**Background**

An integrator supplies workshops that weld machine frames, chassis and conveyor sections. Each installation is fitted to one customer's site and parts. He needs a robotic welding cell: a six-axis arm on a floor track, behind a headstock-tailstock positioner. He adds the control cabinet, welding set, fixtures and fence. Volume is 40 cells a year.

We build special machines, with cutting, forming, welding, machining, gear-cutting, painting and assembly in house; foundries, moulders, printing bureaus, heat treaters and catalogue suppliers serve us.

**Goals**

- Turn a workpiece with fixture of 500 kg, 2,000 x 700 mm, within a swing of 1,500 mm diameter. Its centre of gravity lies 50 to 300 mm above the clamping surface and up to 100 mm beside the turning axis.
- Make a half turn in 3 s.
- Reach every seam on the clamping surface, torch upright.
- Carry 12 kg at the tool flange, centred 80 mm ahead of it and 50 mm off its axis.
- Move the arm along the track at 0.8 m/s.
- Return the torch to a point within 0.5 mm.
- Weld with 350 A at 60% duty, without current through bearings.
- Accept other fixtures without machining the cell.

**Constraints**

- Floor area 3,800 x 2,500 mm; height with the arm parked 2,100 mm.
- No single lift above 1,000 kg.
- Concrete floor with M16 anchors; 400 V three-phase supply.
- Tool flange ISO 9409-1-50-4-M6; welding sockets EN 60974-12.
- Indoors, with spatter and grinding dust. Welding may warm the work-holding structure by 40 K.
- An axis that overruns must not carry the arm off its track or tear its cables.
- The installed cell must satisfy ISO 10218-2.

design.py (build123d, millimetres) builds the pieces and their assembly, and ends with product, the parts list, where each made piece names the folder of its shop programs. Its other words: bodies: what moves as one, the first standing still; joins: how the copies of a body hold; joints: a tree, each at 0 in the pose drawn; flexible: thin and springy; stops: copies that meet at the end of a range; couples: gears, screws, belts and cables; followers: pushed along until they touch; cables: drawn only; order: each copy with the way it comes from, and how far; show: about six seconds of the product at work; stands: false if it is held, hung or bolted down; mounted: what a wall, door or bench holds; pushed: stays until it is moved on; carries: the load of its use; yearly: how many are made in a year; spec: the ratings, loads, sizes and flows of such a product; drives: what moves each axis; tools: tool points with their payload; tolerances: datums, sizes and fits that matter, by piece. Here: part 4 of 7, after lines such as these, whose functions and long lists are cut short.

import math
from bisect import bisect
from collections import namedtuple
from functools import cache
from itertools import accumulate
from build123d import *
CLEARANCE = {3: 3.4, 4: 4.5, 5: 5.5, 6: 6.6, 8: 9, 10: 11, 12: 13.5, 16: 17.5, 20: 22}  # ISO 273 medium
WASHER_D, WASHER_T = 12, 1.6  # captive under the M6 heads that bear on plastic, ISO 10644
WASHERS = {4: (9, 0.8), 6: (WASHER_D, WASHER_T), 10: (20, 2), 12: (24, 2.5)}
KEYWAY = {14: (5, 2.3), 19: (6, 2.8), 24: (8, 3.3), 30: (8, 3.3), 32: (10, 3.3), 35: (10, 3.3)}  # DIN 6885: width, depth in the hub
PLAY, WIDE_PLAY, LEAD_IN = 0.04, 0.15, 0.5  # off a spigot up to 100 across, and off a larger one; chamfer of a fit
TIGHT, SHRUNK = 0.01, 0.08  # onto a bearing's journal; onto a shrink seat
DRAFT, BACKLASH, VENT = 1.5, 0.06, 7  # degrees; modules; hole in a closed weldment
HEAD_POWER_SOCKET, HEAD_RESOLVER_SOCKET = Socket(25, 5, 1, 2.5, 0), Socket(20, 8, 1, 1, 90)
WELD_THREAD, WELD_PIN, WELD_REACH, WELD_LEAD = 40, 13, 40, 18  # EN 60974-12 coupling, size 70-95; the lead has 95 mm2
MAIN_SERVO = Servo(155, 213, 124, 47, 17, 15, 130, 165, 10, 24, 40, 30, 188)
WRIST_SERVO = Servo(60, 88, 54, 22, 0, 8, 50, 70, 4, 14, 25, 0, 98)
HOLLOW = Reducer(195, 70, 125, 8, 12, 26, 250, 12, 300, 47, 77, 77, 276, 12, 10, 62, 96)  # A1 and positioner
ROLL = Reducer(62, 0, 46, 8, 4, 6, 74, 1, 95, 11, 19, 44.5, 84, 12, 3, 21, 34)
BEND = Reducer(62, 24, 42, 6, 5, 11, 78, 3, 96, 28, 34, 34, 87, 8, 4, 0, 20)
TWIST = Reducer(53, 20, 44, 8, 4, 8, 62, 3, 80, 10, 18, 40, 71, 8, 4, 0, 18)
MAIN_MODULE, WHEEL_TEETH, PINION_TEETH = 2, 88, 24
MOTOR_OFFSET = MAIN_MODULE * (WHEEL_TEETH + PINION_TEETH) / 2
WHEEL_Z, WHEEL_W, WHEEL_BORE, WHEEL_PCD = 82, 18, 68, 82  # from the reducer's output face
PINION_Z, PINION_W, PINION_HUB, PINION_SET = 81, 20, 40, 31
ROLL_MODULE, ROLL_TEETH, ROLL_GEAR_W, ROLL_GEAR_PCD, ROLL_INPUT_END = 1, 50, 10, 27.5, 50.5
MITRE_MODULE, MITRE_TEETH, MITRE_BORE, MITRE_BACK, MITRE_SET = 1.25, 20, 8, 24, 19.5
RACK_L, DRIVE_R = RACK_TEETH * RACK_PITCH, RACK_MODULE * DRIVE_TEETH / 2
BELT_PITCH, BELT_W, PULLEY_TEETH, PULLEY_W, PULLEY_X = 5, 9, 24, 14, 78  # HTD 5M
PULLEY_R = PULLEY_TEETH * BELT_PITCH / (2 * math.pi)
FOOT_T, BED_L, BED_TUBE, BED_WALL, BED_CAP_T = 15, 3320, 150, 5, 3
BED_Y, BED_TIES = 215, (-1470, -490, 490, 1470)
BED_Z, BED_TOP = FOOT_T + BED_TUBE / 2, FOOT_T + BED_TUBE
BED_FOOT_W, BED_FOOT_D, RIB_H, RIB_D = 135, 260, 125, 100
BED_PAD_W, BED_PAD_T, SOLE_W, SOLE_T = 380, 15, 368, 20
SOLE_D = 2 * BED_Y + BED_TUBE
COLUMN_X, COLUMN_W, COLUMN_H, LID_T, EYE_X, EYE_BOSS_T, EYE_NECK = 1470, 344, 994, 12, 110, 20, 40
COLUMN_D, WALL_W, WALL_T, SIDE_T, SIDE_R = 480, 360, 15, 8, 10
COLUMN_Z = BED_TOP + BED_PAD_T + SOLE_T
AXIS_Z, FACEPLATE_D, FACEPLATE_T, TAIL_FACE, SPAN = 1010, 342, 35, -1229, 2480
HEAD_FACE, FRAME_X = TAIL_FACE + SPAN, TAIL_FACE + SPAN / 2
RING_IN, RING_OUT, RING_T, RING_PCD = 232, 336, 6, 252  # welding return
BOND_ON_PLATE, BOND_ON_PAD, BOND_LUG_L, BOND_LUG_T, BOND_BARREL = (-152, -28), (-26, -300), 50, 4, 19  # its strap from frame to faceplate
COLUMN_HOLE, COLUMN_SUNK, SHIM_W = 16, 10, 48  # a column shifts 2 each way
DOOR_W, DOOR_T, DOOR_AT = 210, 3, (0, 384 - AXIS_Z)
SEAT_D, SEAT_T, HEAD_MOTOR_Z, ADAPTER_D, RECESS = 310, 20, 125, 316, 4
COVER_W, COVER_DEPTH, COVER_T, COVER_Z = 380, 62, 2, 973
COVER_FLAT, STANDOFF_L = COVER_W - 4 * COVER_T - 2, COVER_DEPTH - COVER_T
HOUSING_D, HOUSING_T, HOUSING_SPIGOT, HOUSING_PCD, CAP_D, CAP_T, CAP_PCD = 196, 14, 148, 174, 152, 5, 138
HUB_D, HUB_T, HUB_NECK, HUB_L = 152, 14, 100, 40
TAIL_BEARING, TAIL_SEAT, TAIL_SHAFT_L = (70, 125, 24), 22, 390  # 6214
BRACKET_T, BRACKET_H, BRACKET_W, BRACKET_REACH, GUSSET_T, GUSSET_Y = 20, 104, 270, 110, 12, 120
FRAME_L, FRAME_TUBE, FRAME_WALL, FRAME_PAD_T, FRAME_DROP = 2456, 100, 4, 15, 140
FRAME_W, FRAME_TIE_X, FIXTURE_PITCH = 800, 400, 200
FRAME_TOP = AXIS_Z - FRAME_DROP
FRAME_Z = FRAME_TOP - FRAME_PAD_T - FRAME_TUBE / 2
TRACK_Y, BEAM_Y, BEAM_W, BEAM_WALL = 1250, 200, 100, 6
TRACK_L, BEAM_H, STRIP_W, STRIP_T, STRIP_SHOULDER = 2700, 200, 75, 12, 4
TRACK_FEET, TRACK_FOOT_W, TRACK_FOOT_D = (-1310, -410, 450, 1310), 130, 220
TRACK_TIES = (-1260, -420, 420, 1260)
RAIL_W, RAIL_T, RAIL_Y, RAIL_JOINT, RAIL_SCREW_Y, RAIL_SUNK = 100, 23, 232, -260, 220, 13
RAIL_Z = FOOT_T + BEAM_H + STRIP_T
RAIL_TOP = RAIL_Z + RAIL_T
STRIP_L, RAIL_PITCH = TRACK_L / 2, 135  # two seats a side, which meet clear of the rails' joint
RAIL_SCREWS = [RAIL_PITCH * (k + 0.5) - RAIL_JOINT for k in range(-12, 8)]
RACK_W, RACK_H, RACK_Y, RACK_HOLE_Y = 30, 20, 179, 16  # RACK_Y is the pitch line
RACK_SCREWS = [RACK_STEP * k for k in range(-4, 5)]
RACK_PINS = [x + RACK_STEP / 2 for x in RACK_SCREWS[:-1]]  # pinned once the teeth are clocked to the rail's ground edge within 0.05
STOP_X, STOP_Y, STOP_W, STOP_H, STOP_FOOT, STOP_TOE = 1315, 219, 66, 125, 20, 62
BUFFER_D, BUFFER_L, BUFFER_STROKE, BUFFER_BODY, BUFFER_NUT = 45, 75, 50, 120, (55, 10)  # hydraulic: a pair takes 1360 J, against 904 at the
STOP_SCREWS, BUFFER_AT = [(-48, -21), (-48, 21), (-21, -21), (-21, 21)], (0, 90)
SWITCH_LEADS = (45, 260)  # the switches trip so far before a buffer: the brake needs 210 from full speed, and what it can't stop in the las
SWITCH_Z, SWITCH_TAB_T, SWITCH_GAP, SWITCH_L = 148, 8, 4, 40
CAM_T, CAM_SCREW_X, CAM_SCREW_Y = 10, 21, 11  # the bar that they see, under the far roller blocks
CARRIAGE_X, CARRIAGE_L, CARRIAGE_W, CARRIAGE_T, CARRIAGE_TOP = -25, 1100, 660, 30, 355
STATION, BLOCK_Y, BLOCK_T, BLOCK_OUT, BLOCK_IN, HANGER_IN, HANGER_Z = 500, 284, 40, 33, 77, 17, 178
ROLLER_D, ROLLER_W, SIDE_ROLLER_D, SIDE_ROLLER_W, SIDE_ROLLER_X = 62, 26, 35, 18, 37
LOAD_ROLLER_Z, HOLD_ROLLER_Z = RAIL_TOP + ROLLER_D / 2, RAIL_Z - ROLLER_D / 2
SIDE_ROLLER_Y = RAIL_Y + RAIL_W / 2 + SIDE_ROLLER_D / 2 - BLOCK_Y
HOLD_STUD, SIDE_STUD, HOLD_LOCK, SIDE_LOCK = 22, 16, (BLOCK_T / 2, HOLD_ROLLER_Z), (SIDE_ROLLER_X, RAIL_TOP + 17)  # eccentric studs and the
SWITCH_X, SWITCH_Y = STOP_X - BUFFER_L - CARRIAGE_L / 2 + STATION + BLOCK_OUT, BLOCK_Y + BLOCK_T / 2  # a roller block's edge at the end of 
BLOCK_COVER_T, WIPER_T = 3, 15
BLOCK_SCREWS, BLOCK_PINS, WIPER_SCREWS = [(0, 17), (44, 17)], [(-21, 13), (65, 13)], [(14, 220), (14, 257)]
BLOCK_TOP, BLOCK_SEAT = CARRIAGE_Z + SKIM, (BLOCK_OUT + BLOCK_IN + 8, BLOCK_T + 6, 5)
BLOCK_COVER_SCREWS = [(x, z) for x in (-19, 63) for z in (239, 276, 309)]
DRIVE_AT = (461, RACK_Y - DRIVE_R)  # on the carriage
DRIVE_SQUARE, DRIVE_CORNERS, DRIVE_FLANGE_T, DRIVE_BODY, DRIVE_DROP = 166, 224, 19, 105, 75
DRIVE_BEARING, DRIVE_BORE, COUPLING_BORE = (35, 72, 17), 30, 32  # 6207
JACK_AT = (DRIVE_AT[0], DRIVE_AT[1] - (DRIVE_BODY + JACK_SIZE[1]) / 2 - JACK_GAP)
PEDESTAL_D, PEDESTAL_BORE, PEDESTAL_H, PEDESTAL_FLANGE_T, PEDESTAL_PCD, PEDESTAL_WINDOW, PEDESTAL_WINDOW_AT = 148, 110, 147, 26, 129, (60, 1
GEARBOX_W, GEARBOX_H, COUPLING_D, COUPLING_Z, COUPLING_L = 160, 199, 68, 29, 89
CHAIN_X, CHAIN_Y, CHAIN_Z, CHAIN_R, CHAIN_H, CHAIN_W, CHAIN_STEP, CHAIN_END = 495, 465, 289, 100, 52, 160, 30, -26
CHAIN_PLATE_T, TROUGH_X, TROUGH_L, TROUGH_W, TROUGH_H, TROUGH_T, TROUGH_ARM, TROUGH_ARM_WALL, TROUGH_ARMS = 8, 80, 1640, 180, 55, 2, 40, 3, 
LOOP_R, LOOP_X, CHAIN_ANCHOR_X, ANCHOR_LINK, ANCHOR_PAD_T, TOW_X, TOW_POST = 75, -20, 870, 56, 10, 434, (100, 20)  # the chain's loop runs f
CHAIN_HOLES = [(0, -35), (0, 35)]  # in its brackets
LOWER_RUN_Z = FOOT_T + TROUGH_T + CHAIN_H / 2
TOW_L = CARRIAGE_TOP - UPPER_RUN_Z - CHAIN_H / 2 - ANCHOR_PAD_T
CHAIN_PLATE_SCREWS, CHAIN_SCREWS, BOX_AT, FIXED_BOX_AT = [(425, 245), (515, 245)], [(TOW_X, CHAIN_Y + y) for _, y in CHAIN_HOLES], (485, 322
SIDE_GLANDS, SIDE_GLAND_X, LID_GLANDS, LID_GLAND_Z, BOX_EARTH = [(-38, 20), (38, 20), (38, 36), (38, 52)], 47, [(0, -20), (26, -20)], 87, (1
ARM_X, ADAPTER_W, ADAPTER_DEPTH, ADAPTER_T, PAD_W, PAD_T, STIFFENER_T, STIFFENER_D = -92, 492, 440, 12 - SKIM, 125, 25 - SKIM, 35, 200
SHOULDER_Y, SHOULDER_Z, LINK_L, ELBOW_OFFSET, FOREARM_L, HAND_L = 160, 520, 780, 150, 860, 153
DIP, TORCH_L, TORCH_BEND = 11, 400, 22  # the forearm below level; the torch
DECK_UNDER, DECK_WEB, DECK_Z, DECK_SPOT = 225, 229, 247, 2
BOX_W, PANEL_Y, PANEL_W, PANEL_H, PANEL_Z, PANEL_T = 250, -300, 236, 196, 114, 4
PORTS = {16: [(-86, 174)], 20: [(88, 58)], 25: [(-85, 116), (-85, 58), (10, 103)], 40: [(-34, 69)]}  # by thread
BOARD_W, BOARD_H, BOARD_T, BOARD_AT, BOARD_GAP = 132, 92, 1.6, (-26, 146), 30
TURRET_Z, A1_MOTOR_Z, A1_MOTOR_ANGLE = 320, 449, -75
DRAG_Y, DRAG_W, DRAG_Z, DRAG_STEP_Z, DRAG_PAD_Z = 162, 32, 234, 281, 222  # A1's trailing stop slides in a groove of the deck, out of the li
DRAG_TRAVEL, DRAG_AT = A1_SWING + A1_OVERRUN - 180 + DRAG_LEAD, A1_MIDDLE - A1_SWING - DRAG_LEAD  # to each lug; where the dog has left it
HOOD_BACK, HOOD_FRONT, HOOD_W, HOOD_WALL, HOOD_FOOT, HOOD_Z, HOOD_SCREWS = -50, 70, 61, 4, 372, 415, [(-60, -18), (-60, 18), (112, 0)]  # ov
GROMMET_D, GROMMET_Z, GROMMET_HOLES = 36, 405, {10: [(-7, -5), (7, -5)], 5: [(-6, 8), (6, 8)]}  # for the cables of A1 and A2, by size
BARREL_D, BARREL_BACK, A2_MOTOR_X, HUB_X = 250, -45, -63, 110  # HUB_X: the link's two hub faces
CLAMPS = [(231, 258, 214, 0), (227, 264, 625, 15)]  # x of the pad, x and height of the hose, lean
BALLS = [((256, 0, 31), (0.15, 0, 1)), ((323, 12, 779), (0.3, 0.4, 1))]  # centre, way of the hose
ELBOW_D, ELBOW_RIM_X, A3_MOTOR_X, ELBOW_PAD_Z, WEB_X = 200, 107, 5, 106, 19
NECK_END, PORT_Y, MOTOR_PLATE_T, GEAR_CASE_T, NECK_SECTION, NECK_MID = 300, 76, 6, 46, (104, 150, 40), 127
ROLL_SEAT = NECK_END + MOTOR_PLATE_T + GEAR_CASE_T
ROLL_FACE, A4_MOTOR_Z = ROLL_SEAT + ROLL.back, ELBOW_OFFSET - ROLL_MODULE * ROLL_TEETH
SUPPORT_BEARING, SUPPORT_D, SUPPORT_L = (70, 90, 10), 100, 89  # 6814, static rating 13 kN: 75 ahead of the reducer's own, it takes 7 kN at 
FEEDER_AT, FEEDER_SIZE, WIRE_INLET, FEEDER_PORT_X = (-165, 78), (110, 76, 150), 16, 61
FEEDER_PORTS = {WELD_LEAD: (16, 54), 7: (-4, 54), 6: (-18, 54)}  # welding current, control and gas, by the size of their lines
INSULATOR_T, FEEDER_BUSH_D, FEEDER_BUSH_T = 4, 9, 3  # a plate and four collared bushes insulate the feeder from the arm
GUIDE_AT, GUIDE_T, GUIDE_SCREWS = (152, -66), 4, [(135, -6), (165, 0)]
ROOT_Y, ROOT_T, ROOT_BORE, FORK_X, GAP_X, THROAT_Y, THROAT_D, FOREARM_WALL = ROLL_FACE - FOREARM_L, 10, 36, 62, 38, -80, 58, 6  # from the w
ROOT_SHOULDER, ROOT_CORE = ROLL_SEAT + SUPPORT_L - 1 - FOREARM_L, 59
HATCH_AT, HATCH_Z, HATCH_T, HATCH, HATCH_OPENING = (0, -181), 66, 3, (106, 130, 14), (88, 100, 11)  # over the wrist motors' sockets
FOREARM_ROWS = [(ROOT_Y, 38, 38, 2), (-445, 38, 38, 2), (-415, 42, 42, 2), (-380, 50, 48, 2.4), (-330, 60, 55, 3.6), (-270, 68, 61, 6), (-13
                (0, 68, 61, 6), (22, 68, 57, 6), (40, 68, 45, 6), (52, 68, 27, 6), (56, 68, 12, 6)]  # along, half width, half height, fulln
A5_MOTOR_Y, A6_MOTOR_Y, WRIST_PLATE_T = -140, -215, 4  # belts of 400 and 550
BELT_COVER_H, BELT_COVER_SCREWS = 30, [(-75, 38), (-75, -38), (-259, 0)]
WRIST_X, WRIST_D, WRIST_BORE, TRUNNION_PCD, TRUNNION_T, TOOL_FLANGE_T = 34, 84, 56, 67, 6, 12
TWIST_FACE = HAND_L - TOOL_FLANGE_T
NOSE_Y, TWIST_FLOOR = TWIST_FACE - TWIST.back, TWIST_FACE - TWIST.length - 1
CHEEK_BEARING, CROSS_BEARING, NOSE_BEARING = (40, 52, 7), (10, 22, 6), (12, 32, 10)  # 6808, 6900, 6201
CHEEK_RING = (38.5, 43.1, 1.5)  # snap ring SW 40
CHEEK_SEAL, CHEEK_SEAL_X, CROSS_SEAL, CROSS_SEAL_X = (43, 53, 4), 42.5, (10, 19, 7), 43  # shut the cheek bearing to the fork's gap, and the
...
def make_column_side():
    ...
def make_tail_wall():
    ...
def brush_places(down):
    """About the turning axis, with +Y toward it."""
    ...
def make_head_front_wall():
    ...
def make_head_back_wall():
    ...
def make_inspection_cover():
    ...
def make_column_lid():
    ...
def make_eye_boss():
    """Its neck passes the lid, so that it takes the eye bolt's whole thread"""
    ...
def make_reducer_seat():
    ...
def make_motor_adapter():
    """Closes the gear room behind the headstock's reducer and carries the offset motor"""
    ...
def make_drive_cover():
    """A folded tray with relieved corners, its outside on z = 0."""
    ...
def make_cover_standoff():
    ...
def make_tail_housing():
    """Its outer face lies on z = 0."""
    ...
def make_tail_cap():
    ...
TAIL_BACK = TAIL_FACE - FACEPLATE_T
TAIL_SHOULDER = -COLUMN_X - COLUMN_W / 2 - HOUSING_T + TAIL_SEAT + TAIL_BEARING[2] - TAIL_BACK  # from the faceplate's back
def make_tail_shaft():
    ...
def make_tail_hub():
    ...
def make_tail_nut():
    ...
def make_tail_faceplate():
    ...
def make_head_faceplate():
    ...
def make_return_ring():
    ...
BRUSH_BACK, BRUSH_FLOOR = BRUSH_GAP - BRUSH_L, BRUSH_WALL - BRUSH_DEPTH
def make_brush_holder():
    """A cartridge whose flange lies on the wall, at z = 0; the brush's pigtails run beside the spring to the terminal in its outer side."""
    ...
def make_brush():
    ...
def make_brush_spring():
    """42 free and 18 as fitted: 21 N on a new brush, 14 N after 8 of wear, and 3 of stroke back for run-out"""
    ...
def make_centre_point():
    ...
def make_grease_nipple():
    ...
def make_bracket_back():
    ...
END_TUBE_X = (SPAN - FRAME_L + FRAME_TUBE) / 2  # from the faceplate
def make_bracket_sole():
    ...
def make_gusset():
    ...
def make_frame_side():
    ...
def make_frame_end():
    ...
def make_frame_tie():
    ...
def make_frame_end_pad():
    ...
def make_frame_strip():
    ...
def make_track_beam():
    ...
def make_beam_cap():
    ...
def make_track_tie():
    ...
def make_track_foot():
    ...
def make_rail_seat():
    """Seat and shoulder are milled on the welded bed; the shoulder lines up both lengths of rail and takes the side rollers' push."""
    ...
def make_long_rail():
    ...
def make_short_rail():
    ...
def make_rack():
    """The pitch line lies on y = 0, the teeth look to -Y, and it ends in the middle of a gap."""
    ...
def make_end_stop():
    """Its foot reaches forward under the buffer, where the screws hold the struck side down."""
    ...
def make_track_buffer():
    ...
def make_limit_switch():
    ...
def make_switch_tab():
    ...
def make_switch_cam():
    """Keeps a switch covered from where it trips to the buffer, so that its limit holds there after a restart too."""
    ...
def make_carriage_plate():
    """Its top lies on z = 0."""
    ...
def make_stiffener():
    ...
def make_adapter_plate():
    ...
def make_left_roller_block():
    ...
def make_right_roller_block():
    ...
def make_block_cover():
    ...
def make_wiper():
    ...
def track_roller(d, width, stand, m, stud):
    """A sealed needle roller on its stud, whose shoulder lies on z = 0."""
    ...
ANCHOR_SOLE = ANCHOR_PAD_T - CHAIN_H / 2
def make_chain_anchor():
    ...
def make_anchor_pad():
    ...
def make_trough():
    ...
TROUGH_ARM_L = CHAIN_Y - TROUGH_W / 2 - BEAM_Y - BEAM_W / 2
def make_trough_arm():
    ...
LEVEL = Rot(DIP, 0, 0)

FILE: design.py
def make_wire_feeder():
    w, h, length = FEEDER_SIZE
    with BuildPart() as feeder:
        extruded("Z", oblong(w, h, 10), 0, length)
        fillet(feeder.faces().sort_by(Axis.Z)[-1].edges(), 6)
        revolved("Z", [(0, length), (44, length), (44, length + 18), (32, length + 24), (0, length + 24)])  # Euro torch socket
        extruded("X", oblong(h - 26, length - 40, 8), -w / 2 - 3, 0, [(0, length / 2)])  # lid over the feed rolls
        for d, at in FEEDER_PORTS.items():
            rod("X", d + 5, 0, FEEDER_PORT_X, [at])
        revolved("Z", [(3, 0), (WIRE_INLET, 0), (WIRE_INLET, -24, 2), (3, -24)])  # the wire's conduit plugs in here
        bore("Z", 6, 0, 14, FEEDER_SCREWS)
    return feeder.part


# ================================================================ arm: forearm and wrist, about the wrist centre
FOREARM_PARTING = Plane((0, 0, 0), (0, 1, 0), (0, 0, 1))


def throat(back):
    """The fork's root in side view, moved back by a wall."""
    y = THROAT_Y - back
    return outline([(y + 1, 0), (y, 33), (y - 41, 73), (90, 73), (90, -73), (y - 41, -73), (y, -33)])


@cache
def forearm_skin():
    with BuildPart() as gap:
        extruded("X", throat(0), -FORK_X, FORK_X)
        extruded("Y", outline([(GAP_X, 0), (GAP_X + 2, 75), (-GAP_X - 2, 75), (-GAP_X, 0), (-GAP_X - 2, -75), (GAP_X + 2, -75)]), -200, 100, mode=KEEP)
    with BuildPart() as skin:
        add(lofted([(y, -w, w, h, n) for y, w, h, n in FOREARM_ROWS], FOREARM_PARTING, 40))
        with BuildSketch(Plane.XY.offset(HATCH_Z - 18)):  # pad of the hatch
            with Locations(HATCH_AT):
                RectangleRounded(HATCH[0] + 2, HATCH[1] + 2, HATCH[2] + 1)
        extrude(amount=18, taper=DRAFT)
        add(gap.part, mode=CUT)
    return skin.part


@cache
def forearm_room():
    walls = [(y, min(w, FORK_X - 2), h, n, w - ROOT_CORE / 2 if n == 2 else FOREARM_WALL) for y, w, h, n in FOREARM_ROWS if y <= 0]
    rows = [(max(y, ROOT_Y + ROOT_T + 2), wall - w, w - wall, h - wall, n) for y, w, h, n, wall in walls]
    with BuildPart() as room:
        add(lofted(rows, FOREARM_PARTING, 40))
        extruded("X", throat(10), -FORK_X, FORK_X, mode=CUT)
        rod("Y", THROAT_D, THROAT_Y - 20, THROAT_Y + 5)
        rod("Y", ROOT_BORE - 6, ROOT_Y - 5, ROOT_Y + 20)
        revolved("X", [(0, FOREARM_CLIP_X), (16, FOREARM_CLIP_X, 2), (22, -FORK_X), (0, -FORK_X)], [FOREARM_CLIP_AT], CUT)  # boss of the cable clip
    return room.part


MOTOR_WINDOW, ROOT_SEAT = (WRIST_SERVO.side + 6, WRIST_SERVO.side + 3, 6.5), ROLL.out_pcd + 10
ROOT_STEPS = [(SUPPORT_BEARING[0] + 5, ROOT_SHOULDER + 3), (SUPPORT_BEARING[0] + TIGHT, ROOT_SHOULDER), (SUPPORT_BEARING[0] - 0.5, ROOT_SHOULDER - SUPPORT_BEARING[2])]  # diameter, end
WRIST_MARK_X = GAP_X + 5


def make_forearm():
    with BuildPart() as forearm:
        add(forearm_skin())
        add(forearm_room(), mode=CUT)
        for side, y in ((1, A5_MOTOR_Y), (-1, A6_MOTOR_Y)):
            face = side * FORK_X
            block(face, 2 * face, ROOT_Y, 100, -100, 100, CUT)
            register("X", BEND.body, face, 0)
            extruded("X", oblong(*MOTOR_WINDOW), face, side * 40, [(y, 0)], CUT)
            tapped("X", BEND.m, face, face - side * 12, case_bolts(BEND) + BELT_COVER_SCREWS[:2])
            bore("X", 4, face, side * 44, around(WRIST_PLATE_SCREWS, (y, 0)) + BELT_COVER_SCREWS[2:])
        screw_holes("X", FOREARM_CLIP[2], -FORK_X, 0, [FOREARM_CLIP_AT])
        for d, end in ROOT_STEPS:
            revolved("Y", [(d, ROOT_Y - 1), (2 * d, ROOT_Y - 1), (2 * d, end), (d, end)], mode=CUT)
        register("Y", ROOT_BORE, ROOT_Y, ROOT_Y + 20)
        bore("Y", ROOT_SEAT, ROOT_Y + ROOT_T, ROOT_Y + 20)  # back-faced for the screws' heads
        screw_holes("Y", ROLL.out_m, ROOT_Y, ROOT_Y + 20, output_bolts(ROLL))
        extruded("Z", oblong(*HATCH_OPENING), HATCH_Z, HATCH_Z - 20, [HATCH_AT], CUT)
        bore("Z", 4, HATCH_Z, HATCH_Z - 16, around(HATCH_SCREWS, HATCH_AT))
        zero_mark("+Z", 42, (0, ROOT_SHOULDER + 7))  # A4
        zero_mark("+Y", FOREARM_ROWS[-1][0], (WRIST_MARK_X, 0))  # A5
    return forearm.part


def make_hatch_cover():
    with BuildPart() as cover:
        extruded("Z", oblong(*HATCH), 0, HATCH_T)
        screw_holes("Z", 4, HATCH_T, 0, HATCH_SCREWS)
    return cover.part


def make_throat_plug():
    with BuildPart() as plug:
        revolved("Z", [(0, 3), (THROAT_D + 6, 3, 1), (THROAT_D + 6, 0), (THROAT_D, 0), (THROAT_D, -11.5), (THROAT_D + 3, -11.5), (THROAT_D - 2, -17),
                       (THROAT_D - 6, -17), (THROAT_D - 6, 0), (0, 0)])
    return plug.part


@cache
def make_wrist_motor_plate():
    with BuildPart() as plate:
        extruded("Z", oblong(70, 90, 6), 0, WRIST_PLATE_T)
        bore("Z", WRIST_SERVO.pilot + 0.4, 0, WRIST_PLATE_T)
        bore("Z", WRIST_SERVO.m, 0, WRIST_PLATE_T, motor_bolts(WRIST_SERVO))
        extruded("Z", slot(8.5, CLEARANCE[4]), 0, WRIST_PLATE_T, WRIST_PLATE_SCREWS, CUT)  # it slides to tension the belt
    return plate.part


@cache
def pulley(shaft):
    tip = 2 * PULLEY_R - 1.14
    with BuildPart() as wheel:
        rod("Z", tip, -PULLEY_W / 2, PULLEY_W / 2)
        bore("Z", 3.3, -PULLEY_W / 2, PULLEY_W / 2, circle_of(PULLEY_TEETH, tip - 1.1))
        for side in (-1, 1):
            rod("Z", 42, side * PULLEY_W / 2, side * (PULLEY_W / 2 - 1.5))
        if shaft in KEYWAY:
            keyed_bore(shaft, -PULLEY_W, PULLEY_W)
        else:
            bore("Z", shaft, -PULLEY_W, PULLEY_W)
        bore("Y", 4, 0, tip)
    return wheel.part


def toothed_belt(span):
    """Round two equal pulleys, at the origin and at x = -span."""
    teeth_r = PULLEY_R - 1.1
    runs = [(-BELT_PITCH * (k + 0.5), side * teeth_r) for k in range(span // BELT_PITCH) for side in (-1, 1)]
    wraps = [(u if u > 0 else u - span, v) for u, v in circle_of(PULLEY_TEETH, 2 * teeth_r)]
    with BuildPart() as belt:
        with BuildSketch(Plane.XY.offset(-BELT_W / 2)):
            with Locations((-span / 2, 0)):
                SlotCenterToCenter(span, 2 * PULLEY_R + 2.3)
                SlotCenterToCenter(span, 2 * PULLEY_R - 1.14, mode=CUT)
            with Locations(*runs, *wraps):
                Circle(1.45)
        extrude(amount=BELT_W)
    return belt.part


@cache
def make_belt_cover():
    def plan(inset):
        r = 52.5 - inset
        return outline([(r, -r, r - 0.5), (r, r, r - 0.5), (inset - 269, r, 26 - inset), (inset - 269, -r, 26 - inset)])

    with BuildPart() as hollow:
        extruded("Z", plan(2.5), 0, BELT_COVER_H - 2.5)
        fillet(hollow.faces().sort_by(Axis.Z)[-1].edges(), 13.5)
        bore("Z", 13, 0, BELT_COVER_H, BELT_COVER_SCREWS)
    with BuildPart() as cover:
        extruded("Z", plan(0), 0, BELT_COVER_H)
        fillet(cover.faces().sort_by(Axis.Z)[-1].edges(), 16)
        add(hollow.part, mode=CUT)
        screw_holes("Z", 4, BELT_COVER_H, 0, BELT_COVER_SCREWS, sunk=BELT_COVER_H - 17)
    return cover.part


@cache
def wrist_skin():
    with BuildPart() as skin:
        rod("X", WRIST_D, -WRIST_X, WRIST_X)
        revolved("Y", [(0, 0), (52, 0), (52, 68, 20), (TWIST.flange, 96, 15), (TWIST.flange, NOSE_Y), (0, NOSE_Y)])
        fillet([e for e in skin.edges() if e.geom_type == GeomType.BSPLINE], 5)
    return skin.part


def make_wrist_body():
    with BuildPart() as body:
        add(wrist_skin())
        register("X", WRIST_BORE, -WRIST_X, WRIST_X - 8)
        register("X", BEND.pilot, WRIST_X, 0)
        screw_holes("X", BEND.out_m, 0, WRIST_X, output_bolts(BEND))
        tapped("X", 4, -WRIST_X, 12 - WRIST_X, circle_of(4, TRUNNION_PCD))
        register("Y", TWIST.body, NOSE_Y, TWIST_FLOOR)
        register("Y", NOSE_BEARING[1], TWIST_FLOOR, NOSE_BEARING_Y)
        bore("Y", NOSE_BEARING[1] - 4, 0, NOSE_Y)
        tapped("Y", TWIST.m, NOSE_Y, NOSE_Y - 10, case_bolts(TWIST))
        bore("Z", 10, -WRIST_D, WRIST_D)  # fill and drain of the mitre gears' grease
        zero_mark("+X", 26, (FOREARM_ROWS[-1][0] + 3, 0))  # A5
        zero_mark("+Z", TWIST.flange / 2, (0, NOSE_Y - 4))  # A6
    return body.part


def make_trunnion():
    """Carries the wrist in the left cheek, and the cross shaft in its bore."""
    _, seat_d, width = CROSS_BEARING
    spigot, journal, flange = WRIST_BORE - PLAY, CHEEK_BEARING[0] + TIGHT, WRIST_X + TRUNNION_T
    groove, nose, near = CHEEK_RING[0], CHEEK_BEARING[0] - 0.1, CHEEK_BEARING_X + CHEEK_BEARING[2]
    far = near + CHEEK_RING[2] + 0.1
    with BuildPart() as trunnion:
        revolved("Z", [(seat_d + 0.6, CROSS_IN), (spigot - 1, CROSS_IN), (spigot, CROSS_IN + 0.5), (spigot, WRIST_X), (76, WRIST_X), (76, flange), (CHEEK_SEAL[0], flange),
                       (CHEEK_SEAL[0], CHEEK_BEARING_X - 1), (CHEEK_SEAL[0] - 0.8, CHEEK_BEARING_X),
                       (journal, CHEEK_BEARING_X), (journal, near), (groove, near), (groove, far), (nose, far), (nose, CROSS_OUT - 1), (nose - 1.5, CROSS_OUT),
                       (seat_d + 0.6, CROSS_OUT), (seat_d, CROSS_OUT - 0.3), (seat_d, CROSS_OUT - width),
                       (CROSS_SEAL[1], CROSS_OUT - width), (CROSS_SEAL[1], CROSS_IN + width + 0.8), (CROSS_SEAL[1] + 0.6, CROSS_IN + width), (seat_d, CROSS_IN + width), (seat_d, CROSS_IN + 0.3)])
        screw_holes("Z", 4, flange, WRIST_X, circle_of(4, TRUNNION_PCD))
    return trunnion.part


def make_cheek_ring():
    with BuildPart() as clip:
        add(ring(*CHEEK_RING))
        block(0, CHEEK_RING[1], -2, 2, 0, CHEEK_RING[2], CUT)
    return clip.part


def make_cheek_cap():
    seat_d, seal_d = CHEEK_BEARING[1], CHEEK_SEAL[1]
    spigot, inner, floor = BEND.body - PLAY, CHEEK_BEARING_X - 1, CHEEK_SEAL_X + CHEEK_SEAL[2]  # the ring floats: the A5 reducer locates the wrist
    with BuildPart() as cap:
        revolved("Z", [(seal_d + 0.6, CHEEK_SEAL_X), (seal_d + 5, CHEEK_SEAL_X), (seal_d + 5, inner), (spigot - 1, inner), (spigot, inner + 0.5), (spigot, FORK_X),
                       (BEND.flange, FORK_X), (BEND.flange, FORK_X + 5.5), (BEND.flange - 1, FORK_X + 6),
                       (seat_d + 1, FORK_X + 6), (seat_d, FORK_X + 5.5), (seat_d, floor), (seal_d, floor), (seal_d, CHEEK_SEAL_X + 0.5)])
        screw_holes("Z", BEND.m, FORK_X + 6, FORK_X, case_bolts(BEND))
    return cap.part


CROSS_END, A6_SHAFT_END, MITRE_FRONT = PULLEY_X + PULLEY_W / 2, TWIST_FACE - TWIST.length / 2 - 3, 10
CROSS_FLATS = [(MITRE_BORE / 2 - 1, MITRE_FRONT, MITRE_BACK - 1), (CROSS_BEARING[0] / 2 - 1, PULLEY_X - 5, CROSS_END)]  # from the axis, start, end
A6_FLATS = [CROSS_FLATS[0], (MITRE_BORE / 2 - 1, A6_SHAFT_END - 18, A6_SHAFT_END)]


def mitre_end():
    return [(0, MITRE_FRONT), (MITRE_BORE - 1, MITRE_FRONT), (MITRE_BORE - 0.02, MITRE_FRONT + 0.5), (MITRE_BORE - 0.02, MITRE_BACK)]


def make_cross_shaft():
    d = CROSS_BEARING[0]
    with BuildPart() as shaft:
        revolved("Z", [*mitre_end(), (13, MITRE_BACK), (13, CROSS_IN), (d + TIGHT, CROSS_IN), (d + TIGHT, CROSS_OUT), (d - 0.02, CROSS_OUT), (d - 0.02, CROSS_END - 0.5), (d - 1, CROSS_END), (0, CROSS_END)])
        for x, start, end in CROSS_FLATS:
            block(x, d, -d, d, start, end, CUT)
    return shaft.part


def make_pulley_spacer():
    return ring(CROSS_BEARING[0] + 0.2, 13.5, PULLEY_X - PULLEY_W / 2 - CROSS_OUT)


def make_a6_shaft():
    d, _, width = NOSE_BEARING
    collar, neck = NOSE_BEARING_Y + width, A6_SHAFT_END - 20
    with BuildPart() as shaft:
        revolved("Z", [*mitre_end(), (d - 1, MITRE_BACK), (d + TIGHT, MITRE_BACK + 0.5), (d + TIGHT, collar), (16, collar), (16, neck), (MITRE_BORE, neck),
                       (MITRE_BORE, A6_SHAFT_END - 0.5), (MITRE_BORE - 1, A6_SHAFT_END), (0, A6_SHAFT_END)])
        for x, start, end in A6_FLATS:
            block(x, d, -d, d, start, end, CUT)
    return shaft.part


def make_bearing_sleeve():
    """Keeps the nose bearing's outer ring at its shoulder; faced to suit, for 0.05 of end play."""
    return ring(28, NOSE_BEARING[1] - 0.2, TWIST_FACE - TWIST.length - NOSE_BEARING_Y - NOSE_BEARING[2])


@cache
def make_mitre_gear():
    """The cone's apex lies at the origin and a tooth on +X."""
    m, cone = MITRE_MODULE, MITRE_MODULE * MITRE_TEETH / math.sqrt(2)
    flank = [(0.82 * m, -1.5 * m), (0.82 * m, -0.6 * m), (0.73 * m, 0), (0.55 * m, 0.5 * m), (0.3 * m, m)]
    inner, root = 0.72, math.sqrt(0.5)

    def on_cone(size, height):
        return 2 * size * (cone + height) * root, size * (cone - height) * root

    with BuildPart() as gear:
        heel, toe = on_cone(0.99, -1.25 * m), on_cone(inner + 0.01, -1.25 * m)
        revolved("Z", [(MITRE_BORE, toe[1]), toe, heel, (20, heel[1] + 1.4), (20, MITRE_BACK), (MITRE_BORE, MITRE_BACK)])
        ends = [Plane((size * cone * root, 0, size * cone * root), (0, -1, 0), (1, 0, 1)) * outline([(size * u, size * v) for u, v in flank + [(-u, v) for u, v in flank[::-1]]]) for size in (inner, 1)]
        tooth = loft([end.face() for end in ends], ruled=True, mode=Mode.PRIVATE)
        with PolarLocations(0, MITRE_TEETH):
            add(tooth)
        bore("X", 4, 0, 12, [(0, MITRE_SET)])
    return gear.part


TOOL_PIN_AT = [(TOOL_PCD / 2, 0)]
MOUNT_SCREWS, MOUNT_PEG_AT = [polar(TOOL_PCD / 2, 90 * k) for k in range(4)], [polar(28, 22.5)]


def make_tool_flange():
    """Its face lies on z = 0: ISO 9409-1-50-4-M6."""
    back = -TOOL_FLANGE_T
    with BuildPart() as flange:
        revolved("Z", [(TOOL_PILOT + 1, 0), (TOOL_D - 1, 0), (TOOL_D, -0.5), (TOOL_D, back + 0.5), (TOOL_D - 1, back), (TWIST.pilot + 1, back), (TWIST.pilot, back + 0.5),
                       (TWIST.pilot, -6), (TOOL_PILOT, -6), (TOOL_PILOT, -0.5)])
        screw_holes("Z", TWIST.out_m, 0, back, output_bolts(TWIST), sunk=6)
        bore("Z", 6, back, 0, circle_of(4, TOOL_PCD))
        drilled("Z", TOOL_PIN, 0, -8, TOOL_PIN_AT)
        zero_mark("-Y", -TOOL_D / 2, (0, back + 4))
    return flange.part


def make_insulating_flange():
    """Its back fits ISO 9409-1-50-4-M6. The mount has screws of its own, so that no metal leads from the torch to the arm."""
    with BuildPart() as flange:
        rod("Z", MOUNT_D + 4, 0, INSULATING_T)
        stub(TOOL_PILOT - PLAY, 0, -5)
        register("Z", TOOL_PILOT, INSULATING_T, INSULATING_T - 6)
        screw_holes("Z", 6, INSULATING_T, 0, circle_of(4, TOOL_PCD), sunk=INSULATING_T / 2)
        bore("Z", TOOL_PIN, 0, 7, TOOL_PIN_AT)
        bore("Z", 6, INSULATING_T, INSULATING_T / 2, MOUNT_SCREWS)
        rod("Z", MOUNT_PEG - PLAY, INSULATING_T, INSULATING_T + 5, MOUNT_PEG_AT)
    return flange.part


def make_collision_mount():
    with BuildPart() as mount:
        revolved("Z", [(0, -5), (TOOL_PILOT - PLAY, -5), (TOOL_PILOT - PLAY, 0), (MOUNT_D, 0), (MOUNT_D, 45, 4), (40, 55), (38, MOUNT_L), (24, MOUNT_L), (24, MOUNT_L - 25), (0, MOUNT_L - 25)])
        screw_holes("Z", 6, MOUNT_L, 0, MOUNT_SCREWS, sunk=MOUNT_L - 11)
        bore("Z", MOUNT_PEG, 0, 6, MOUNT_PEG_AT)
    return mount.part


NECK_BEND, NOZZLE_L = 270, 70  # from the mount's face to the swan neck's bend
TIP_REACH = (TORCH_L - INSULATING_T - NECK_BEND) / math.cos(math.radians(TORCH_BEND))
WIRE_TIP = Pos(0, 0, NECK_BEND) * Rot(-TORCH_BEND, 0, 0) * Pos(0, 0, TIP_REACH)
TORCH_INLET = Pos(0, 0, MOUNT_L + 60) * Rot(0, -125, 0)


def make_torch():
    with BuildPart() as torch:
        with BuildLine() as neck:
            FilletPolyline((0, 0, MOUNT_L + 100), (0, 0, NECK_BEND), (WIRE_TIP * Pos(0, 0, -NOZZLE_L + 5)).position, radius=90)
        with BuildSketch(Plane.XY.offset(MOUNT_L + 100)):
            Circle(9)
        sweep(path=neck.wire())
        revolved("Z", [(0, MOUNT_L - 22), (24, MOUNT_L - 22), (24, MOUNT_L), (42, MOUNT_L), (42, MOUNT_L + 95, 10), (24, MOUNT_L + 120), (0, MOUNT_L + 120)])
        with Locations(TORCH_INLET):
            rod("Z", 28, 0, 55)
        with Locations(WIRE_TIP):  # contact tip and wire
            revolved("Z", [(0, -NOZZLE_L), (8, -NOZZLE_L), (8, -20), (1.2, -13), (1.2, 0), (0, 0)])
    return torch.part


def make_gas_nozzle():
    with BuildPart() as nozzle:
        revolved("Z", [(18, -NOZZLE_L - 14), (24, -NOZZLE_L - 14), (24, -38), (18, -14), (15, -14), (18, -38)])
    return nozzle.part


# ================================================================ where things stand
HALF_TURNS = [Rot(0, 0, 0), Rot(0, 0, 180)]
COLUMNS = [Pos(-COLUMN_X, 0, 0), Pos(COLUMN_X, 0, 0)]
AXLE = (0, AXIS_Z)
TAIL_HOUSINGS = [seat("+X", -COLUMN_X + COLUMN_W / 2 + HOUSING_T, AXLE), seat("-X", -COLUMN_X - COLUMN_W / 2 - HOUSING_T, AXLE, 180)]
TAIL = seat("+X", TAIL_BACK, AXLE)
TAIL_BEARINGS = [TAIL * Pos(0, 0, z - TAIL_BEARING[2]) for z in (-HUB_L, TAIL_SHOULDER)]
FACES = [seat("+X", TAIL_FACE, AXLE), seat("-X", HEAD_FACE, AXLE, 180)]
HEAD = seat("+X", HEAD_FACE + FACEPLATE_T, AXLE, -90)
MESH = Rot(0, 0, 180 / PINION_TEETH)
HEAD_PINION = HEAD * Pos(MOTOR_OFFSET, 0, 0) * MESH
HEAD_MOTOR = HEAD * Pos(MOTOR_OFFSET, 0, HEAD_MOTOR_Z) * Rot(0, 0, 90)
COVER = seat("-X", COLUMN_X + COLUMN_W / 2 + COVER_DEPTH, (0, COVER_Z))
BRUSHES = [seat("-X", COLUMN_X - COLUMN_W / 2, AXLE, 180) * place for place in brush_places(-90)]
FRAME = Pos(FRAME_X, 0, FRAME_Z)
FRAME_PADS = Pos(FRAME_X, 0, FRAME_TOP - FRAME_PAD_T)
SOLES = [Pos(FRAME_X, 0, FRAME_TOP) * turn * Pos(-SPAN / 2, 0, 0) for turn in HALF_TURNS]
END_PADS = [FRAME_PADS * turn * Pos((FRAME_TUBE - FRAME_L) / 2, 0, 0) for turn in HALF_TURNS]
BONDS = [FACES[1] * seat("+Z", 0, BOND_ON_PLATE, -90), END_PADS[1] * seat("+Z", FRAME_PAD_T, BOND_ON_PAD, 90)]
DOOR = seat("+X", COLUMN_X + COLUMN_W / 2, AXLE) * Pos(*DOOR_AT, 0)
HEAD_SOCKETS = {thread: COVER * seat("+X", COVER_W / 2, at) for thread, at in HEAD_PORTS.items()}

TRACK = Pos(0, TRACK_Y, 0)
TRACK_SIDES = [TRACK * turn for turn in HALF_TURNS]

STOPS = [side * Pos(STOP_X, y, RAIL_TOP) for side in TRACK_SIDES for y in (STOP_Y, -STOP_Y)]
SWITCHES = [TRACK * Pos(side * (SWITCH_X - lead), SWITCH_Y, SWITCH_Z) for side in (1, -1) for lead in SWITCH_LEADS]
ANCHOR = TRACK * Pos(CHAIN_ANCHOR_X, CHAIN_Y, LOWER_RUN_Z)
CARRIAGE = TRACK * Pos(CARRIAGE_X, 0, CARRIAGE_TOP)
TOW, SWITCH_CAM = CARRIAGE * Pos(0, 0, -TOW_L - ANCHOR_PAD_T), TRACK * seat("-Z", HANGER_Z, (CARRIAGE_X, SWITCH_Y))
LEFT_BLOCKS, RIGHT_BLOCKS = ([TRACK * Pos(CARRIAGE_X, 0, 0) * turn * Pos(x, BLOCK_Y, 0) for turn in HALF_TURNS] for x in (-STATION, STATION))
BLOCKS = [(at, hand) for pair in zip(LEFT_BLOCKS, RIGHT_BLOCKS) for at, hand in zip(pair, (1, -1))]
DRIVE, JACK = CARRIAGE * Pos(*DRIVE_AT, 0), CARRIAGE * Pos(*JACK_AT, -CARRIAGE_T)
DRIVE_SHAFT = DRIVE * Rot(0, 0, 90 + math.degrees((CARRIAGE_X + DRIVE_AT[0]) / DRIVE_R))
DRIVE_BEARINGS = [DRIVE * Pos(0, 0, z) for z in (DRIVE_FLANGE_T - DRIVE_BEARING[2], -DRIVE_DROP)]
BOXES = [CARRIAGE * Pos(*BOX_AT, CHAIN_PLATE_T), TRACK * seat("+Y", BEAM_Y + BEAM_W / 2 + CHAIN_PLATE_T, FIXED_BOX_AT)]
GEARBOX = DRIVE * Pos(0, 0, DRIVE_FLANGE_T + PEDESTAL_H)
TRACK_MOTOR = GEARBOX * Pos(0, 0, GEARBOX_H) * Rot(0, 0, 90)

ARM = CARRIAGE * Pos(ARM_X, 0, ADAPTER_T + PAD_T)
PANEL = ARM * seat("-Y", PANEL_Y - PANEL_T)
DRAG = ARM * Rot(0, 0, DRAG_AT) * Pos(0, DRAG_Y, DRAG_Z)
WELD_SOCKETS = [(HEAD_SOCKETS[WELD_THREAD], COVER_T), (PANEL * Pos(*PORTS[WELD_THREAD][0], 0), PANEL_T)]
GROMMET = ARM * seat("+X", HOOD_BACK, (0, GROMMET_Z))
BOARD = PANEL * seat("-Z", -PANEL_T - BOARD_GAP, BOARD_AT)
A1 = ARM * Pos(0, 0, DECK_Z) * Rot(0, 0, A1_MOTOR_ANGLE)
A1_PINION = A1 * Pos(MOTOR_OFFSET, 0, 0) * MESH
A1_MOTOR = ARM * seat("+Z", A1_MOTOR_Z, A1_MOTOR_AT, 180)
LINK = ARM * Pos(0, *A2_AT)
A2, A2_MOTOR = LINK * seat("-X", HUB_X, turn=180), LINK * seat("-X", A2_MOTOR_X, turn=180)
CLAMP_PLACES = [LINK * Pos(x, 0, z) for _, x, z, _ in CLAMPS]
BALL_HALVES = [LINK * Plane(centre, Vector(way).cross(Vector(1, 0, 0)), way).location * turn for centre, way in BALLS for turn in HALF_TURNS]
ELBOW_LEVEL = LINK * Pos(0, 0, LINK_L)
NECK = ELBOW_LEVEL * Rot(-DIP, 0, 0)
A3, A3_MOTOR = NECK * seat("-X", HUB_X), ELBOW_LEVEL * seat("-X", A3_MOTOR_X, turn=90)
A4, A4_MOTOR = NECK * seat("-Y", ROLL_FACE, A4_AT, -90), NECK * seat("-Y", NECK_END, (0, A4_MOTOR_Z), 90)
A4_ROTOR, A4_UNIT = A4_MOTOR * Rot(0, 0, 180 / ROLL_TEETH), A4 * seat("-Z", ROLL.back)
FEEDER = NECK * seat("+Y", NECK_END + MOTOR_PLATE_T + INSULATOR_T, FEEDER_AT)
FEEDER_BUSHES = [FEEDER * at for at in seats("-Z", -INSULATOR_T - MOTOR_PLATE_T, FEEDER_SCREWS)]
SUPPORT, BRANCH = NECK * seat("+Y", ROLL_SEAT, A4_AT), ELBOW_LEVEL * Pos(0, *GUIDE_AT)
FORK = NECK * Pos(0, FOREARM_L, ELBOW_OFFSET)
CHEEKS = [FORK * seat("+X", FORK_X), FORK * seat("-X", -FORK_X)]
MOTOR_PLATES = [cheek * Pos(y, 0, 0) for cheek, y in zip(CHEEKS, (A5_MOTOR_Y, A6_MOTOR_Y))]
A5_MOTOR, A6_MOTOR = MOTOR_PLATES[0] * Rot(180, 0, -90), MOTOR_PLATES[1] * Rot(180, 0, 90)
LINER = NECK * seat("-Y", NECK_END, A4_AT)
CLIPS = [ARM * seat("-Z", DECK_WEB - STANDOFF_L, BASE_CLIP_AT, -COIL_TURN), FORK * seat("+X", FOREARM_CLIP_X, FOREARM_CLIP_AT, -90)]
EARTHS = [*[box * seat("+Z", 0, BOX_EARTH, 180) for box in BOXES], ARM * seat("-Z", DECK_WEB, BASE_EARTH, 90), seat("+X", COLUMN_X + COLUMN_W / 2, AXLE) * seat("+Z", 0, HEAD_EARTH, -90)]
A5 = FORK * seat("+X", WRIST_X)
WRIST = FORK * LEVEL
LEFT = WRIST * seat("-X", 0)
CROSS = FORK * seat("-X", 0)
CROSS_BEARINGS = [LEFT * Pos(0, 0, z) for z in (CROSS_IN, CROSS_OUT - CROSS_BEARING[2])]
PULLEYS = [at * Pos(0, 0, PULLEY_X - FORK_X) for at in (CHEEKS[0], *MOTOR_PLATES)]
NOSE, A6, TOOL = WRIST * seat("+Y", 0, turn=180 / MITRE_TEETH - DIP), WRIST * seat("-Y", TWIST_FACE), WRIST * seat("+Y", HAND_L)
MOUNT = TOOL * Pos(0, 0, INSULATING_T)

if __name__ == "__main__":
    assembly = Compound(children=[
        # positioner: bed and columns
        *[turn * Pos(0, BED_Y, BED_Z) * make_bed_tube() for turn in HALF_TURNS],  # Bed tube
        *[Pos(x, 0, BED_Z) * Rot(0, 0, 90) * make_bed_tie() for x in BED_TIES],  # Bed tie
        *[turn * seat("+X", BED_L / 2 - BED_CAP_T, (y, BED_Z)) * make_bed_cap() for turn in HALF_TURNS for y in (BED_Y, -BED_Y)],  # Bed cap
        *[turn * column * Pos(0, BED_Y + (BED_FOOT_D - BED_TUBE) / 2, 0) * make_bed_foot() for turn in HALF_TURNS for column in COLUMNS],  # Bed foot
        *[turn * column * seat("+X", 0, (SOLE_D / 2, FOOT_T)) * make_bed_rib() for turn in HALF_TURNS for column in COLUMNS],  # Bed rib
        *[column * Pos(0, 0, BED_TOP) * make_bed_pad() for column in COLUMNS],  # Bed pad
        *[column * Pos(0, 0, COLUMN_Z - SOLE_T) * make_column_foot() for column in COLUMNS],  # Column foot
        *[column * at * make_column_shim() for column in COLUMNS for at in seats("+Z", COLUMN_Z - SOLE_T, COLUMN_BOLTS)],  # Column shim
        *[column * at * with_washer(low_screw, 25, 12) for column in COLUMNS for at in seats("+Z", COLUMN_Z - COLUMN_SUNK + WASHERS[12][1], COLUMN_BOLTS)],  # Column bolt
        *[column * at * dowel(10, 30) for column in COLUMNS for at in seats("+Z", BED_TOP + 1, COLUMN_PINS)],  # Column dowel
        *[column * turn * seat("+Y", -COLUMN_D / 2, (0, COLUMN_Z + COLUMN_H / 2), 90) * make_column_side() for column in COLUMNS for turn in HALF_TURNS],  # Column side
        *[at * Pos(0, 0, -HOUSING_T - WALL_T) * make_tail_wall() for at in TAIL_HOUSINGS],  # Tail wall
        seat("-X", COLUMN_X - COLUMN_W / 2 + WALL_T, AXLE, 180) * make_head_front_wall(),  # Head front wall-1
        seat("+X", COLUMN_X + COLUMN_W / 2 - WALL_T, AXLE) * make_head_back_wall(),  # Head back wall-1
        DOOR * make_inspection_cover(),  # Inspection cover-1
        *[DOOR * at * sunk_screw(4, 12) for at in seats("+Z", DOOR_T, DOOR_SCREWS)],  # Inspection screw
        *[column * Pos(0, 0, COLUMN_Z + COLUMN_H) * make_column_lid() for column in COLUMNS],  # Column lid
        *[column * at * make_eye_boss() for column in COLUMNS for at in seats("+Z", COLUMN_Z + COLUMN_H - EYE_BOSS_T, EYES)],  # Eye boss
        *[column * at * make_eye_bolt() for column in COLUMNS for at in seats("+Z", COLUMN_Z + COLUMN_H + LID_T, EYES)],  # Eye bolt
        # headstock
        HEAD * Pos(0, 0, HOLLOW.front - SEAT_T) * make_reducer_seat(),  # Reducer seat-1
        HEAD * reducer_case(HOLLOW),  # Head reducer case-1
        HEAD * reducer_output(HOLLOW),  # Head reducer output-1
        HEAD * make_hollow_input(),  # Head reducer input-1
        *[at * Pos(0, 0, WHEEL_Z) * make_centre_gear() for at in (HEAD, A1)],  # Centre gear
        *[HEAD * at * cap_screw(6, 20) for at in seats("+Z", WHEEL_Z + WHEEL_W - 7, circle_of(6, WHEEL_PCD))],  # Head gear screw
        HEAD * make_motor_adapter(),  # Motor adapter-1
        *[HEAD * at * screw_plug(10) for at in seats("+Z", HEAD_MOTOR_Z, HEAD_GREASE)],  # Head grease plug
        *[HEAD * at * cap_screw(10, 80) for at in seats("+Z", HEAD_MOTOR_Z - 14, case_bolts(HOLLOW))],  # Head reducer screw
        HEAD_MOTOR * servo_case(MAIN_SERVO),  # Head motor-1
        HEAD_PINION * Pos(0, 0, HEAD_MOTOR_Z) * servo_rotor(MAIN_SERVO),  # Head rotor-1
        HEAD_PINION * Pos(0, 0, PINION_Z) * make_head_pinion(),  # Head pinion-1
        HEAD_PINION * seat("+Y", MAIN_SERVO.shaft / 2 + 8, (0, PINION_Z + PINION_SET)) * set_screw(6, 8),  # Head pinion screw-1
        *[HEAD_MOTOR * at * cap_screw(10, 30) for at in seats("+Z", MAIN_SERVO.flange, motor_bolts(MAIN_SERVO))],  # Head motor screw
        *[COVER * at * make_cover_standoff() for at in seats("-Z", COVER_DEPTH, COVER_SCREWS)],  # Cover standoff
        COVER * make_drive_cover(),  # Drive cover-1
        *[COVER * at * button_screw(6, 12) for at in seats("-Z", 0, COVER_SCREWS)],  # Cover screw
        HEAD_SOCKETS[25] * panel_socket(HEAD_POWER_SOCKET),  # Head socket-1
        HEAD_SOCKETS[20] * panel_socket(HEAD_RESOLVER_SOCKET),  # Head resolver socket-1
        *[at * make_welding_socket() for at, _ in WELD_SOCKETS],  # Welding socket
        HEAD_SOCKETS[25] * seat("-Z", -COVER_T) * socket_nut(25),  # Head socket nut-1
        HEAD_SOCKETS[20] * seat("-Z", -COVER_T) * socket_nut(20),  # Head resolver nut-1
        *[at * seat("-Z", -wall) * socket_nut(WELD_THREAD) for at, wall in WELD_SOCKETS],  # Welding socket nut
        *[at * make_brush_holder() for at in BRUSHES],  # Brush holder
        *[at * make_brush() for at in BRUSHES],  # Brush
        *[at * Pos(0, 0, BRUSH_FLOOR) * make_brush_spring() for at in BRUSHES],  # Brush spring
        *[brush * at * cap_screw(5, 16) for brush in BRUSHES for at in seats("+Z", 5, BRUSH_SCREWS)],  # Brush screw
        # tailstock
        *[at * make_tail_housing() for at in TAIL_HOUSINGS],  # Tail housing
        *[housing * at * cap_screw(8, 20) for housing in TAIL_HOUSINGS for at in seats("+Z", -8, circle_of(6, HOUSING_PCD))],  # Tail housing screw
        *[at * outer_ring(TAIL_BEARING) for at in TAIL_BEARINGS],  # Tail bearing outer
        *[at * inner_ring(TAIL_BEARING) for at in TAIL_BEARINGS],  # Tail bearing inner
        TAIL_HOUSINGS[0] * seat("-Z", -1) * shaft_seal(HUB_NECK, TAIL_BEARING[1], 12),  # Tail seal-1
        TAIL * make_tail_shaft(),  # Tail shaft-1
        TAIL * seat("-Z", TAIL_SHOULDER - TAIL_BEARING[2]) * make_tail_nut(),  # Tail nut-1
        TAIL * make_tail_hub(),  # Tail hub-1
        TAIL_HOUSINGS[1] * make_tail_cap(),  # Tail cap-1
        *[TAIL_HOUSINGS[1] * at * sunk_screw(5, 16) for at in seats("+Z", CAP_T, circle_of(4, CAP_PCD))],  # Tail cap screw
        TAIL_HOUSINGS[1] * Pos(0, 0, CAP_T) * make_grease_nipple(),  # Grease nipple-1
        # faceplates and fixture frame
        FACES[0] * make_tail_faceplate(),  # Tail faceplate-1
        FACES[1] * make_head_faceplate(),  # Head faceplate-1
        *[FACES[0] * at * cap_screw(12, 35) for at in seats("+Z", -13, output_bolts(HOLLOW))],  # Tail faceplate screw
        FACES[0] * Pos(0, 0, -13) * cap_screw(12, 40),  # Tail end screw-1
        *[FACES[1] * at * cap_screw(12, 40) for at in seats("+Z", -13, output_bolts(HOLLOW))],  # Head faceplate screw
        FACES[1] * seat("-Z", RING_T - FACEPLATE_T) * make_return_ring(),  # Return ring-1
        *[FACES[1] * at * sunk_screw(6, 16) for at in seats("-Z", -FACEPLATE_T, RING_SCREWS)],  # Ring screw
        FACES[1] * make_centre_point(),  # Centre point-1
        *[at * make_bracket_back() for at in FACES],  # Bracket back
        *[at * make_bracket_sole() for at in SOLES],  # Bracket sole
        *[sole * seat("-Y", y, (BRACKET_T, BRACKET_T)) * make_gusset() for sole in SOLES for y in (-GUSSET_Y, GUSSET_Y)],  # Gusset
        *[face * at * cap_screw(12, 45) for face in FACES for at in seats("+Z", BRACKET_T, BRACKET_BOLTS)],  # Bracket screw
        *[face * at * dowel(10, 40) for face in FACES for at in seats("+Z", -20, BRACKET_PINS)],  # Bracket dowel
        *[FRAME * turn * Pos(0, (FRAME_TUBE - FRAME_W) / 2, 0) * make_frame_side() for turn in HALF_TURNS],  # Frame side
        *[FRAME * turn * Pos((FRAME_TUBE - FRAME_L) / 2, 0, 0) * Rot(0, 0, -90) * make_frame_end() for turn in HALF_TURNS],  # Frame end
        *[FRAME * Pos(x, 0, 0) * Rot(0, 0, 90) * make_frame_tie() for x in (-FRAME_TIE_X, FRAME_TIE_X)],  # Frame tie
        *[at * make_frame_end_pad() for at in END_PADS],  # Frame end pad
        *[FRAME_PADS * turn * Pos(0, (FRAME_TUBE - FRAME_W) / 2, 0) * make_frame_strip() for turn in HALF_TURNS],  # Frame strip
        *[sole * at * cap_screw(12, 40) for sole in SOLES for at in seats("+Z", BRACKET_T, around(FRAME_BOLTS, (END_TUBE_X, 0)))],  # Frame screw
        *[at * make_bond_lug() for at in BONDS],  # Bond lug
        *[at * Pos(0, 0, BOND_LUG_T) * cap_screw(10, 16) for at in BONDS],  # Bond screw
        # track bed
        *[side * Pos(0, BEAM_Y, FOOT_T + BEAM_H / 2) * make_track_beam() for side in TRACK_SIDES],  # Track beam
        *[side * seat("+X", TRACK_L / 2, (y, FOOT_T + BEAM_H / 2)) * make_beam_cap() for side in TRACK_SIDES for y in (BEAM_Y, -BEAM_Y)],  # Beam cap
        *[TRACK * Pos(x, 0, BED_Z + 15) * Rot(0, 0, 90) * make_track_tie() for x in TRACK_TIES],  # Track tie
        *[TRACK * Pos(x, 0, 0) * turn * Pos(0, BEAM_Y + BEAM_W / 2, 0) * make_track_foot() for turn in HALF_TURNS for x in TRACK_FEET],  # Track foot
        *[side * Pos(x, BEAM_Y, RAIL_Z - STRIP_T) * make_rail_seat() for side in TRACK_SIDES for x in (-STRIP_L, 0)],  # Rail seat
        *[TRACK * Pos(x, BEAM_Y + (BEAM_W + TROUGH_ARM_L) / 2, FOOT_T + 2 * BEAM_WALL + TROUGH_ARM / 2) * Rot(0, 0, 90) * make_trough_arm() for x in TROUGH_ARMS],  # Trough arm
        TRACK * Pos(TROUGH_X, CHAIN_Y, FOOT_T) * make_trough(),  # Trough-1
        ANCHOR * Pos(0, 0, -CHAIN_H / 2) * make_anchor_pad(),  # Anchor pad-1
        ANCHOR * make_chain_anchor(),  # Chain anchor-1
        *[ANCHOR * at * cap_screw(6, 16) for at in seats("+Z", ANCHOR_SOLE + 8, CHAIN_HOLES)],  # Anchor screw
        *[side * Pos(0, RAIL_Y, RAIL_Z) * make_long_rail() for side in TRACK_SIDES],  # Long rail
        *[side * Pos(0, RAIL_Y, RAIL_Z) * make_short_rail() for side in TRACK_SIDES],  # Short rail
        *[side * Pos(x, RAIL_SCREW_Y, RAIL_TOP - RAIL_SUNK) * cap_screw(10, 20) for side in TRACK_SIDES for x in RAIL_SCREWS],  # Rail screw
        TRACK * Pos(0, RACK_Y, RAIL_TOP) * make_rack(),  # Rack-1
        *[TRACK * Pos(x, RACK_Y + RACK_HOLE_Y, RAIL_TOP + RACK_H) * sunk_screw(8, 35) for x in RACK_SCREWS],  # Rack screw
        *[TRACK * Pos(x, RACK_Y + RACK_HOLE_Y, RAIL_TOP - 12) * dowel(6, 30) for x in RACK_PINS],  # Rack dowel
        *[at * make_end_stop() for at in STOPS],  # End stop
        *[stop * at * cap_screw(12, 40) for stop in STOPS for at in seats("+Z", STOP_FOOT, STOP_SCREWS)],  # Stop screw
        *[stop * seat("-X", 0, BUFFER_AT) * make_track_buffer() for stop in STOPS],  # Track buffer
        *[stop * seat("+X", TRACK_L / 2 - STOP_X, BUFFER_AT) * hex_nut(BUFFER_D, *BUFFER_NUT) for stop in STOPS],  # Buffer nut
        *[at * make_switch_tab() for at in SWITCHES],  # Switch tab
        *[at * make_limit_switch() for at in SWITCHES],  # Limit switch
        *[at * seat("-Z", -SWITCH_TAB_T) * hex_nut(12, 18, 6) for at in SWITCHES],  # Switch nut
        # carriage
        CARRIAGE * make_carriage_plate(),  # Carriage plate-1
        *[at * make_left_roller_block() for at in LEFT_BLOCKS],  # Left roller block
        *[at * make_right_roller_block() for at in RIGHT_BLOCKS],  # Right roller block
        *[at * seat("-Y", 0, (0, LOAD_ROLLER_Z)) * track_roller(ROLLER_D, ROLLER_W, 3, 20, BLOCK_T) for at, _ in BLOCKS],  # Roller
        *[at * seat("-Y", 0, (0, HOLD_ROLLER_Z)) * track_roller(ROLLER_D, ROLLER_W, 3, HOLD_STUD - 0.02, BLOCK_T) for at, _ in BLOCKS],  # Under roller
        *[at * seat("-Z", RAIL_TOP + 5, (hand * SIDE_ROLLER_X, SIDE_ROLLER_Y)) * track_roller(SIDE_ROLLER_D, SIDE_ROLLER_W, 7.5, SIDE_STUD - 0.02, 22) for at, hand in BLOCKS],  # Side roller
        *[at * seat("-X" if hand > 0 else "+X", -hand * (HOLD_STUD / 2 + 16), HOLD_LOCK) * set_screw(8, 16) for at, hand in BLOCKS],  # Under roller screw
        *[at * seat("+Y", SIDE_ROLLER_Y + SIDE_STUD / 2 + 16, (hand * SIDE_LOCK[0], SIDE_LOCK[1])) * set_screw(8, 16) for at, hand in BLOCKS],  # Side roller screw
        *[at * Pos(0, BLOCK_T + BLOCK_COVER_T / 2, 0) * Rot(0, 0, 90 - 90 * hand) * Rot(90, 0, 0) * make_block_cover() for at, hand in BLOCKS],  # Block cover
        *[at * seat("+Y", BLOCK_T + BLOCK_COVER_T, (hand * x, z)) * button_screw(6, 12) for at, hand in BLOCKS for x, z in BLOCK_COVER_SCREWS],  # Block cover screw
        *[at * seat("+X", -hand * (BLOCK_OUT + WIPER_T / 2)) * make_wiper() for at, hand in BLOCKS],  # Wiper
        *[at * seat("-X" if hand > 0 else "+X", -hand * (BLOCK_OUT + WIPER_T + WASHER_T), spot) * with_washer(button_screw, 25) for at, hand in BLOCKS for spot in WIPER_SCREWS],  # Wiper screw
        *[at * Pos(hand * x, y, CARRIAGE_TOP - 13) * cap_screw(12, 35) for at, hand in BLOCKS for x, y in BLOCK_SCREWS],  # Block screw
        *[at * Pos(hand * x, y, BLOCK_TOP - 15) * dowel(10, 30) for at, hand in BLOCKS for x, y in BLOCK_PINS],  # Block dowel
        SWITCH_CAM * make_switch_cam(),  # Switch cam-1
        *[SWITCH_CAM * at * sunk_screw(5, 20) for at in seats("+Z", CAM_T, CAM_SCREWS)],  # Switch cam screw
        CARRIAGE * Pos(ARM_X, 0, -CARRIAGE_T - STIFFENER_T) * make_stiffener(),  # Stiffener-1

        *[CARRIAGE * at * cap_screw(12, 40) for at in seats("+Z", -13, around(STIFFENER_BOLTS, (ARM_X, 0)))],  # Stiffener screw
        CARRIAGE * Pos(ARM_X, 0, 0) * make_adapter_plate(),  # Adapter plate-1
        *[ARM * at * sunk_screw(8, 35) for at in seats("+Z", -PAD_T, ADAPTER_SCREWS)],  # Adapter screw
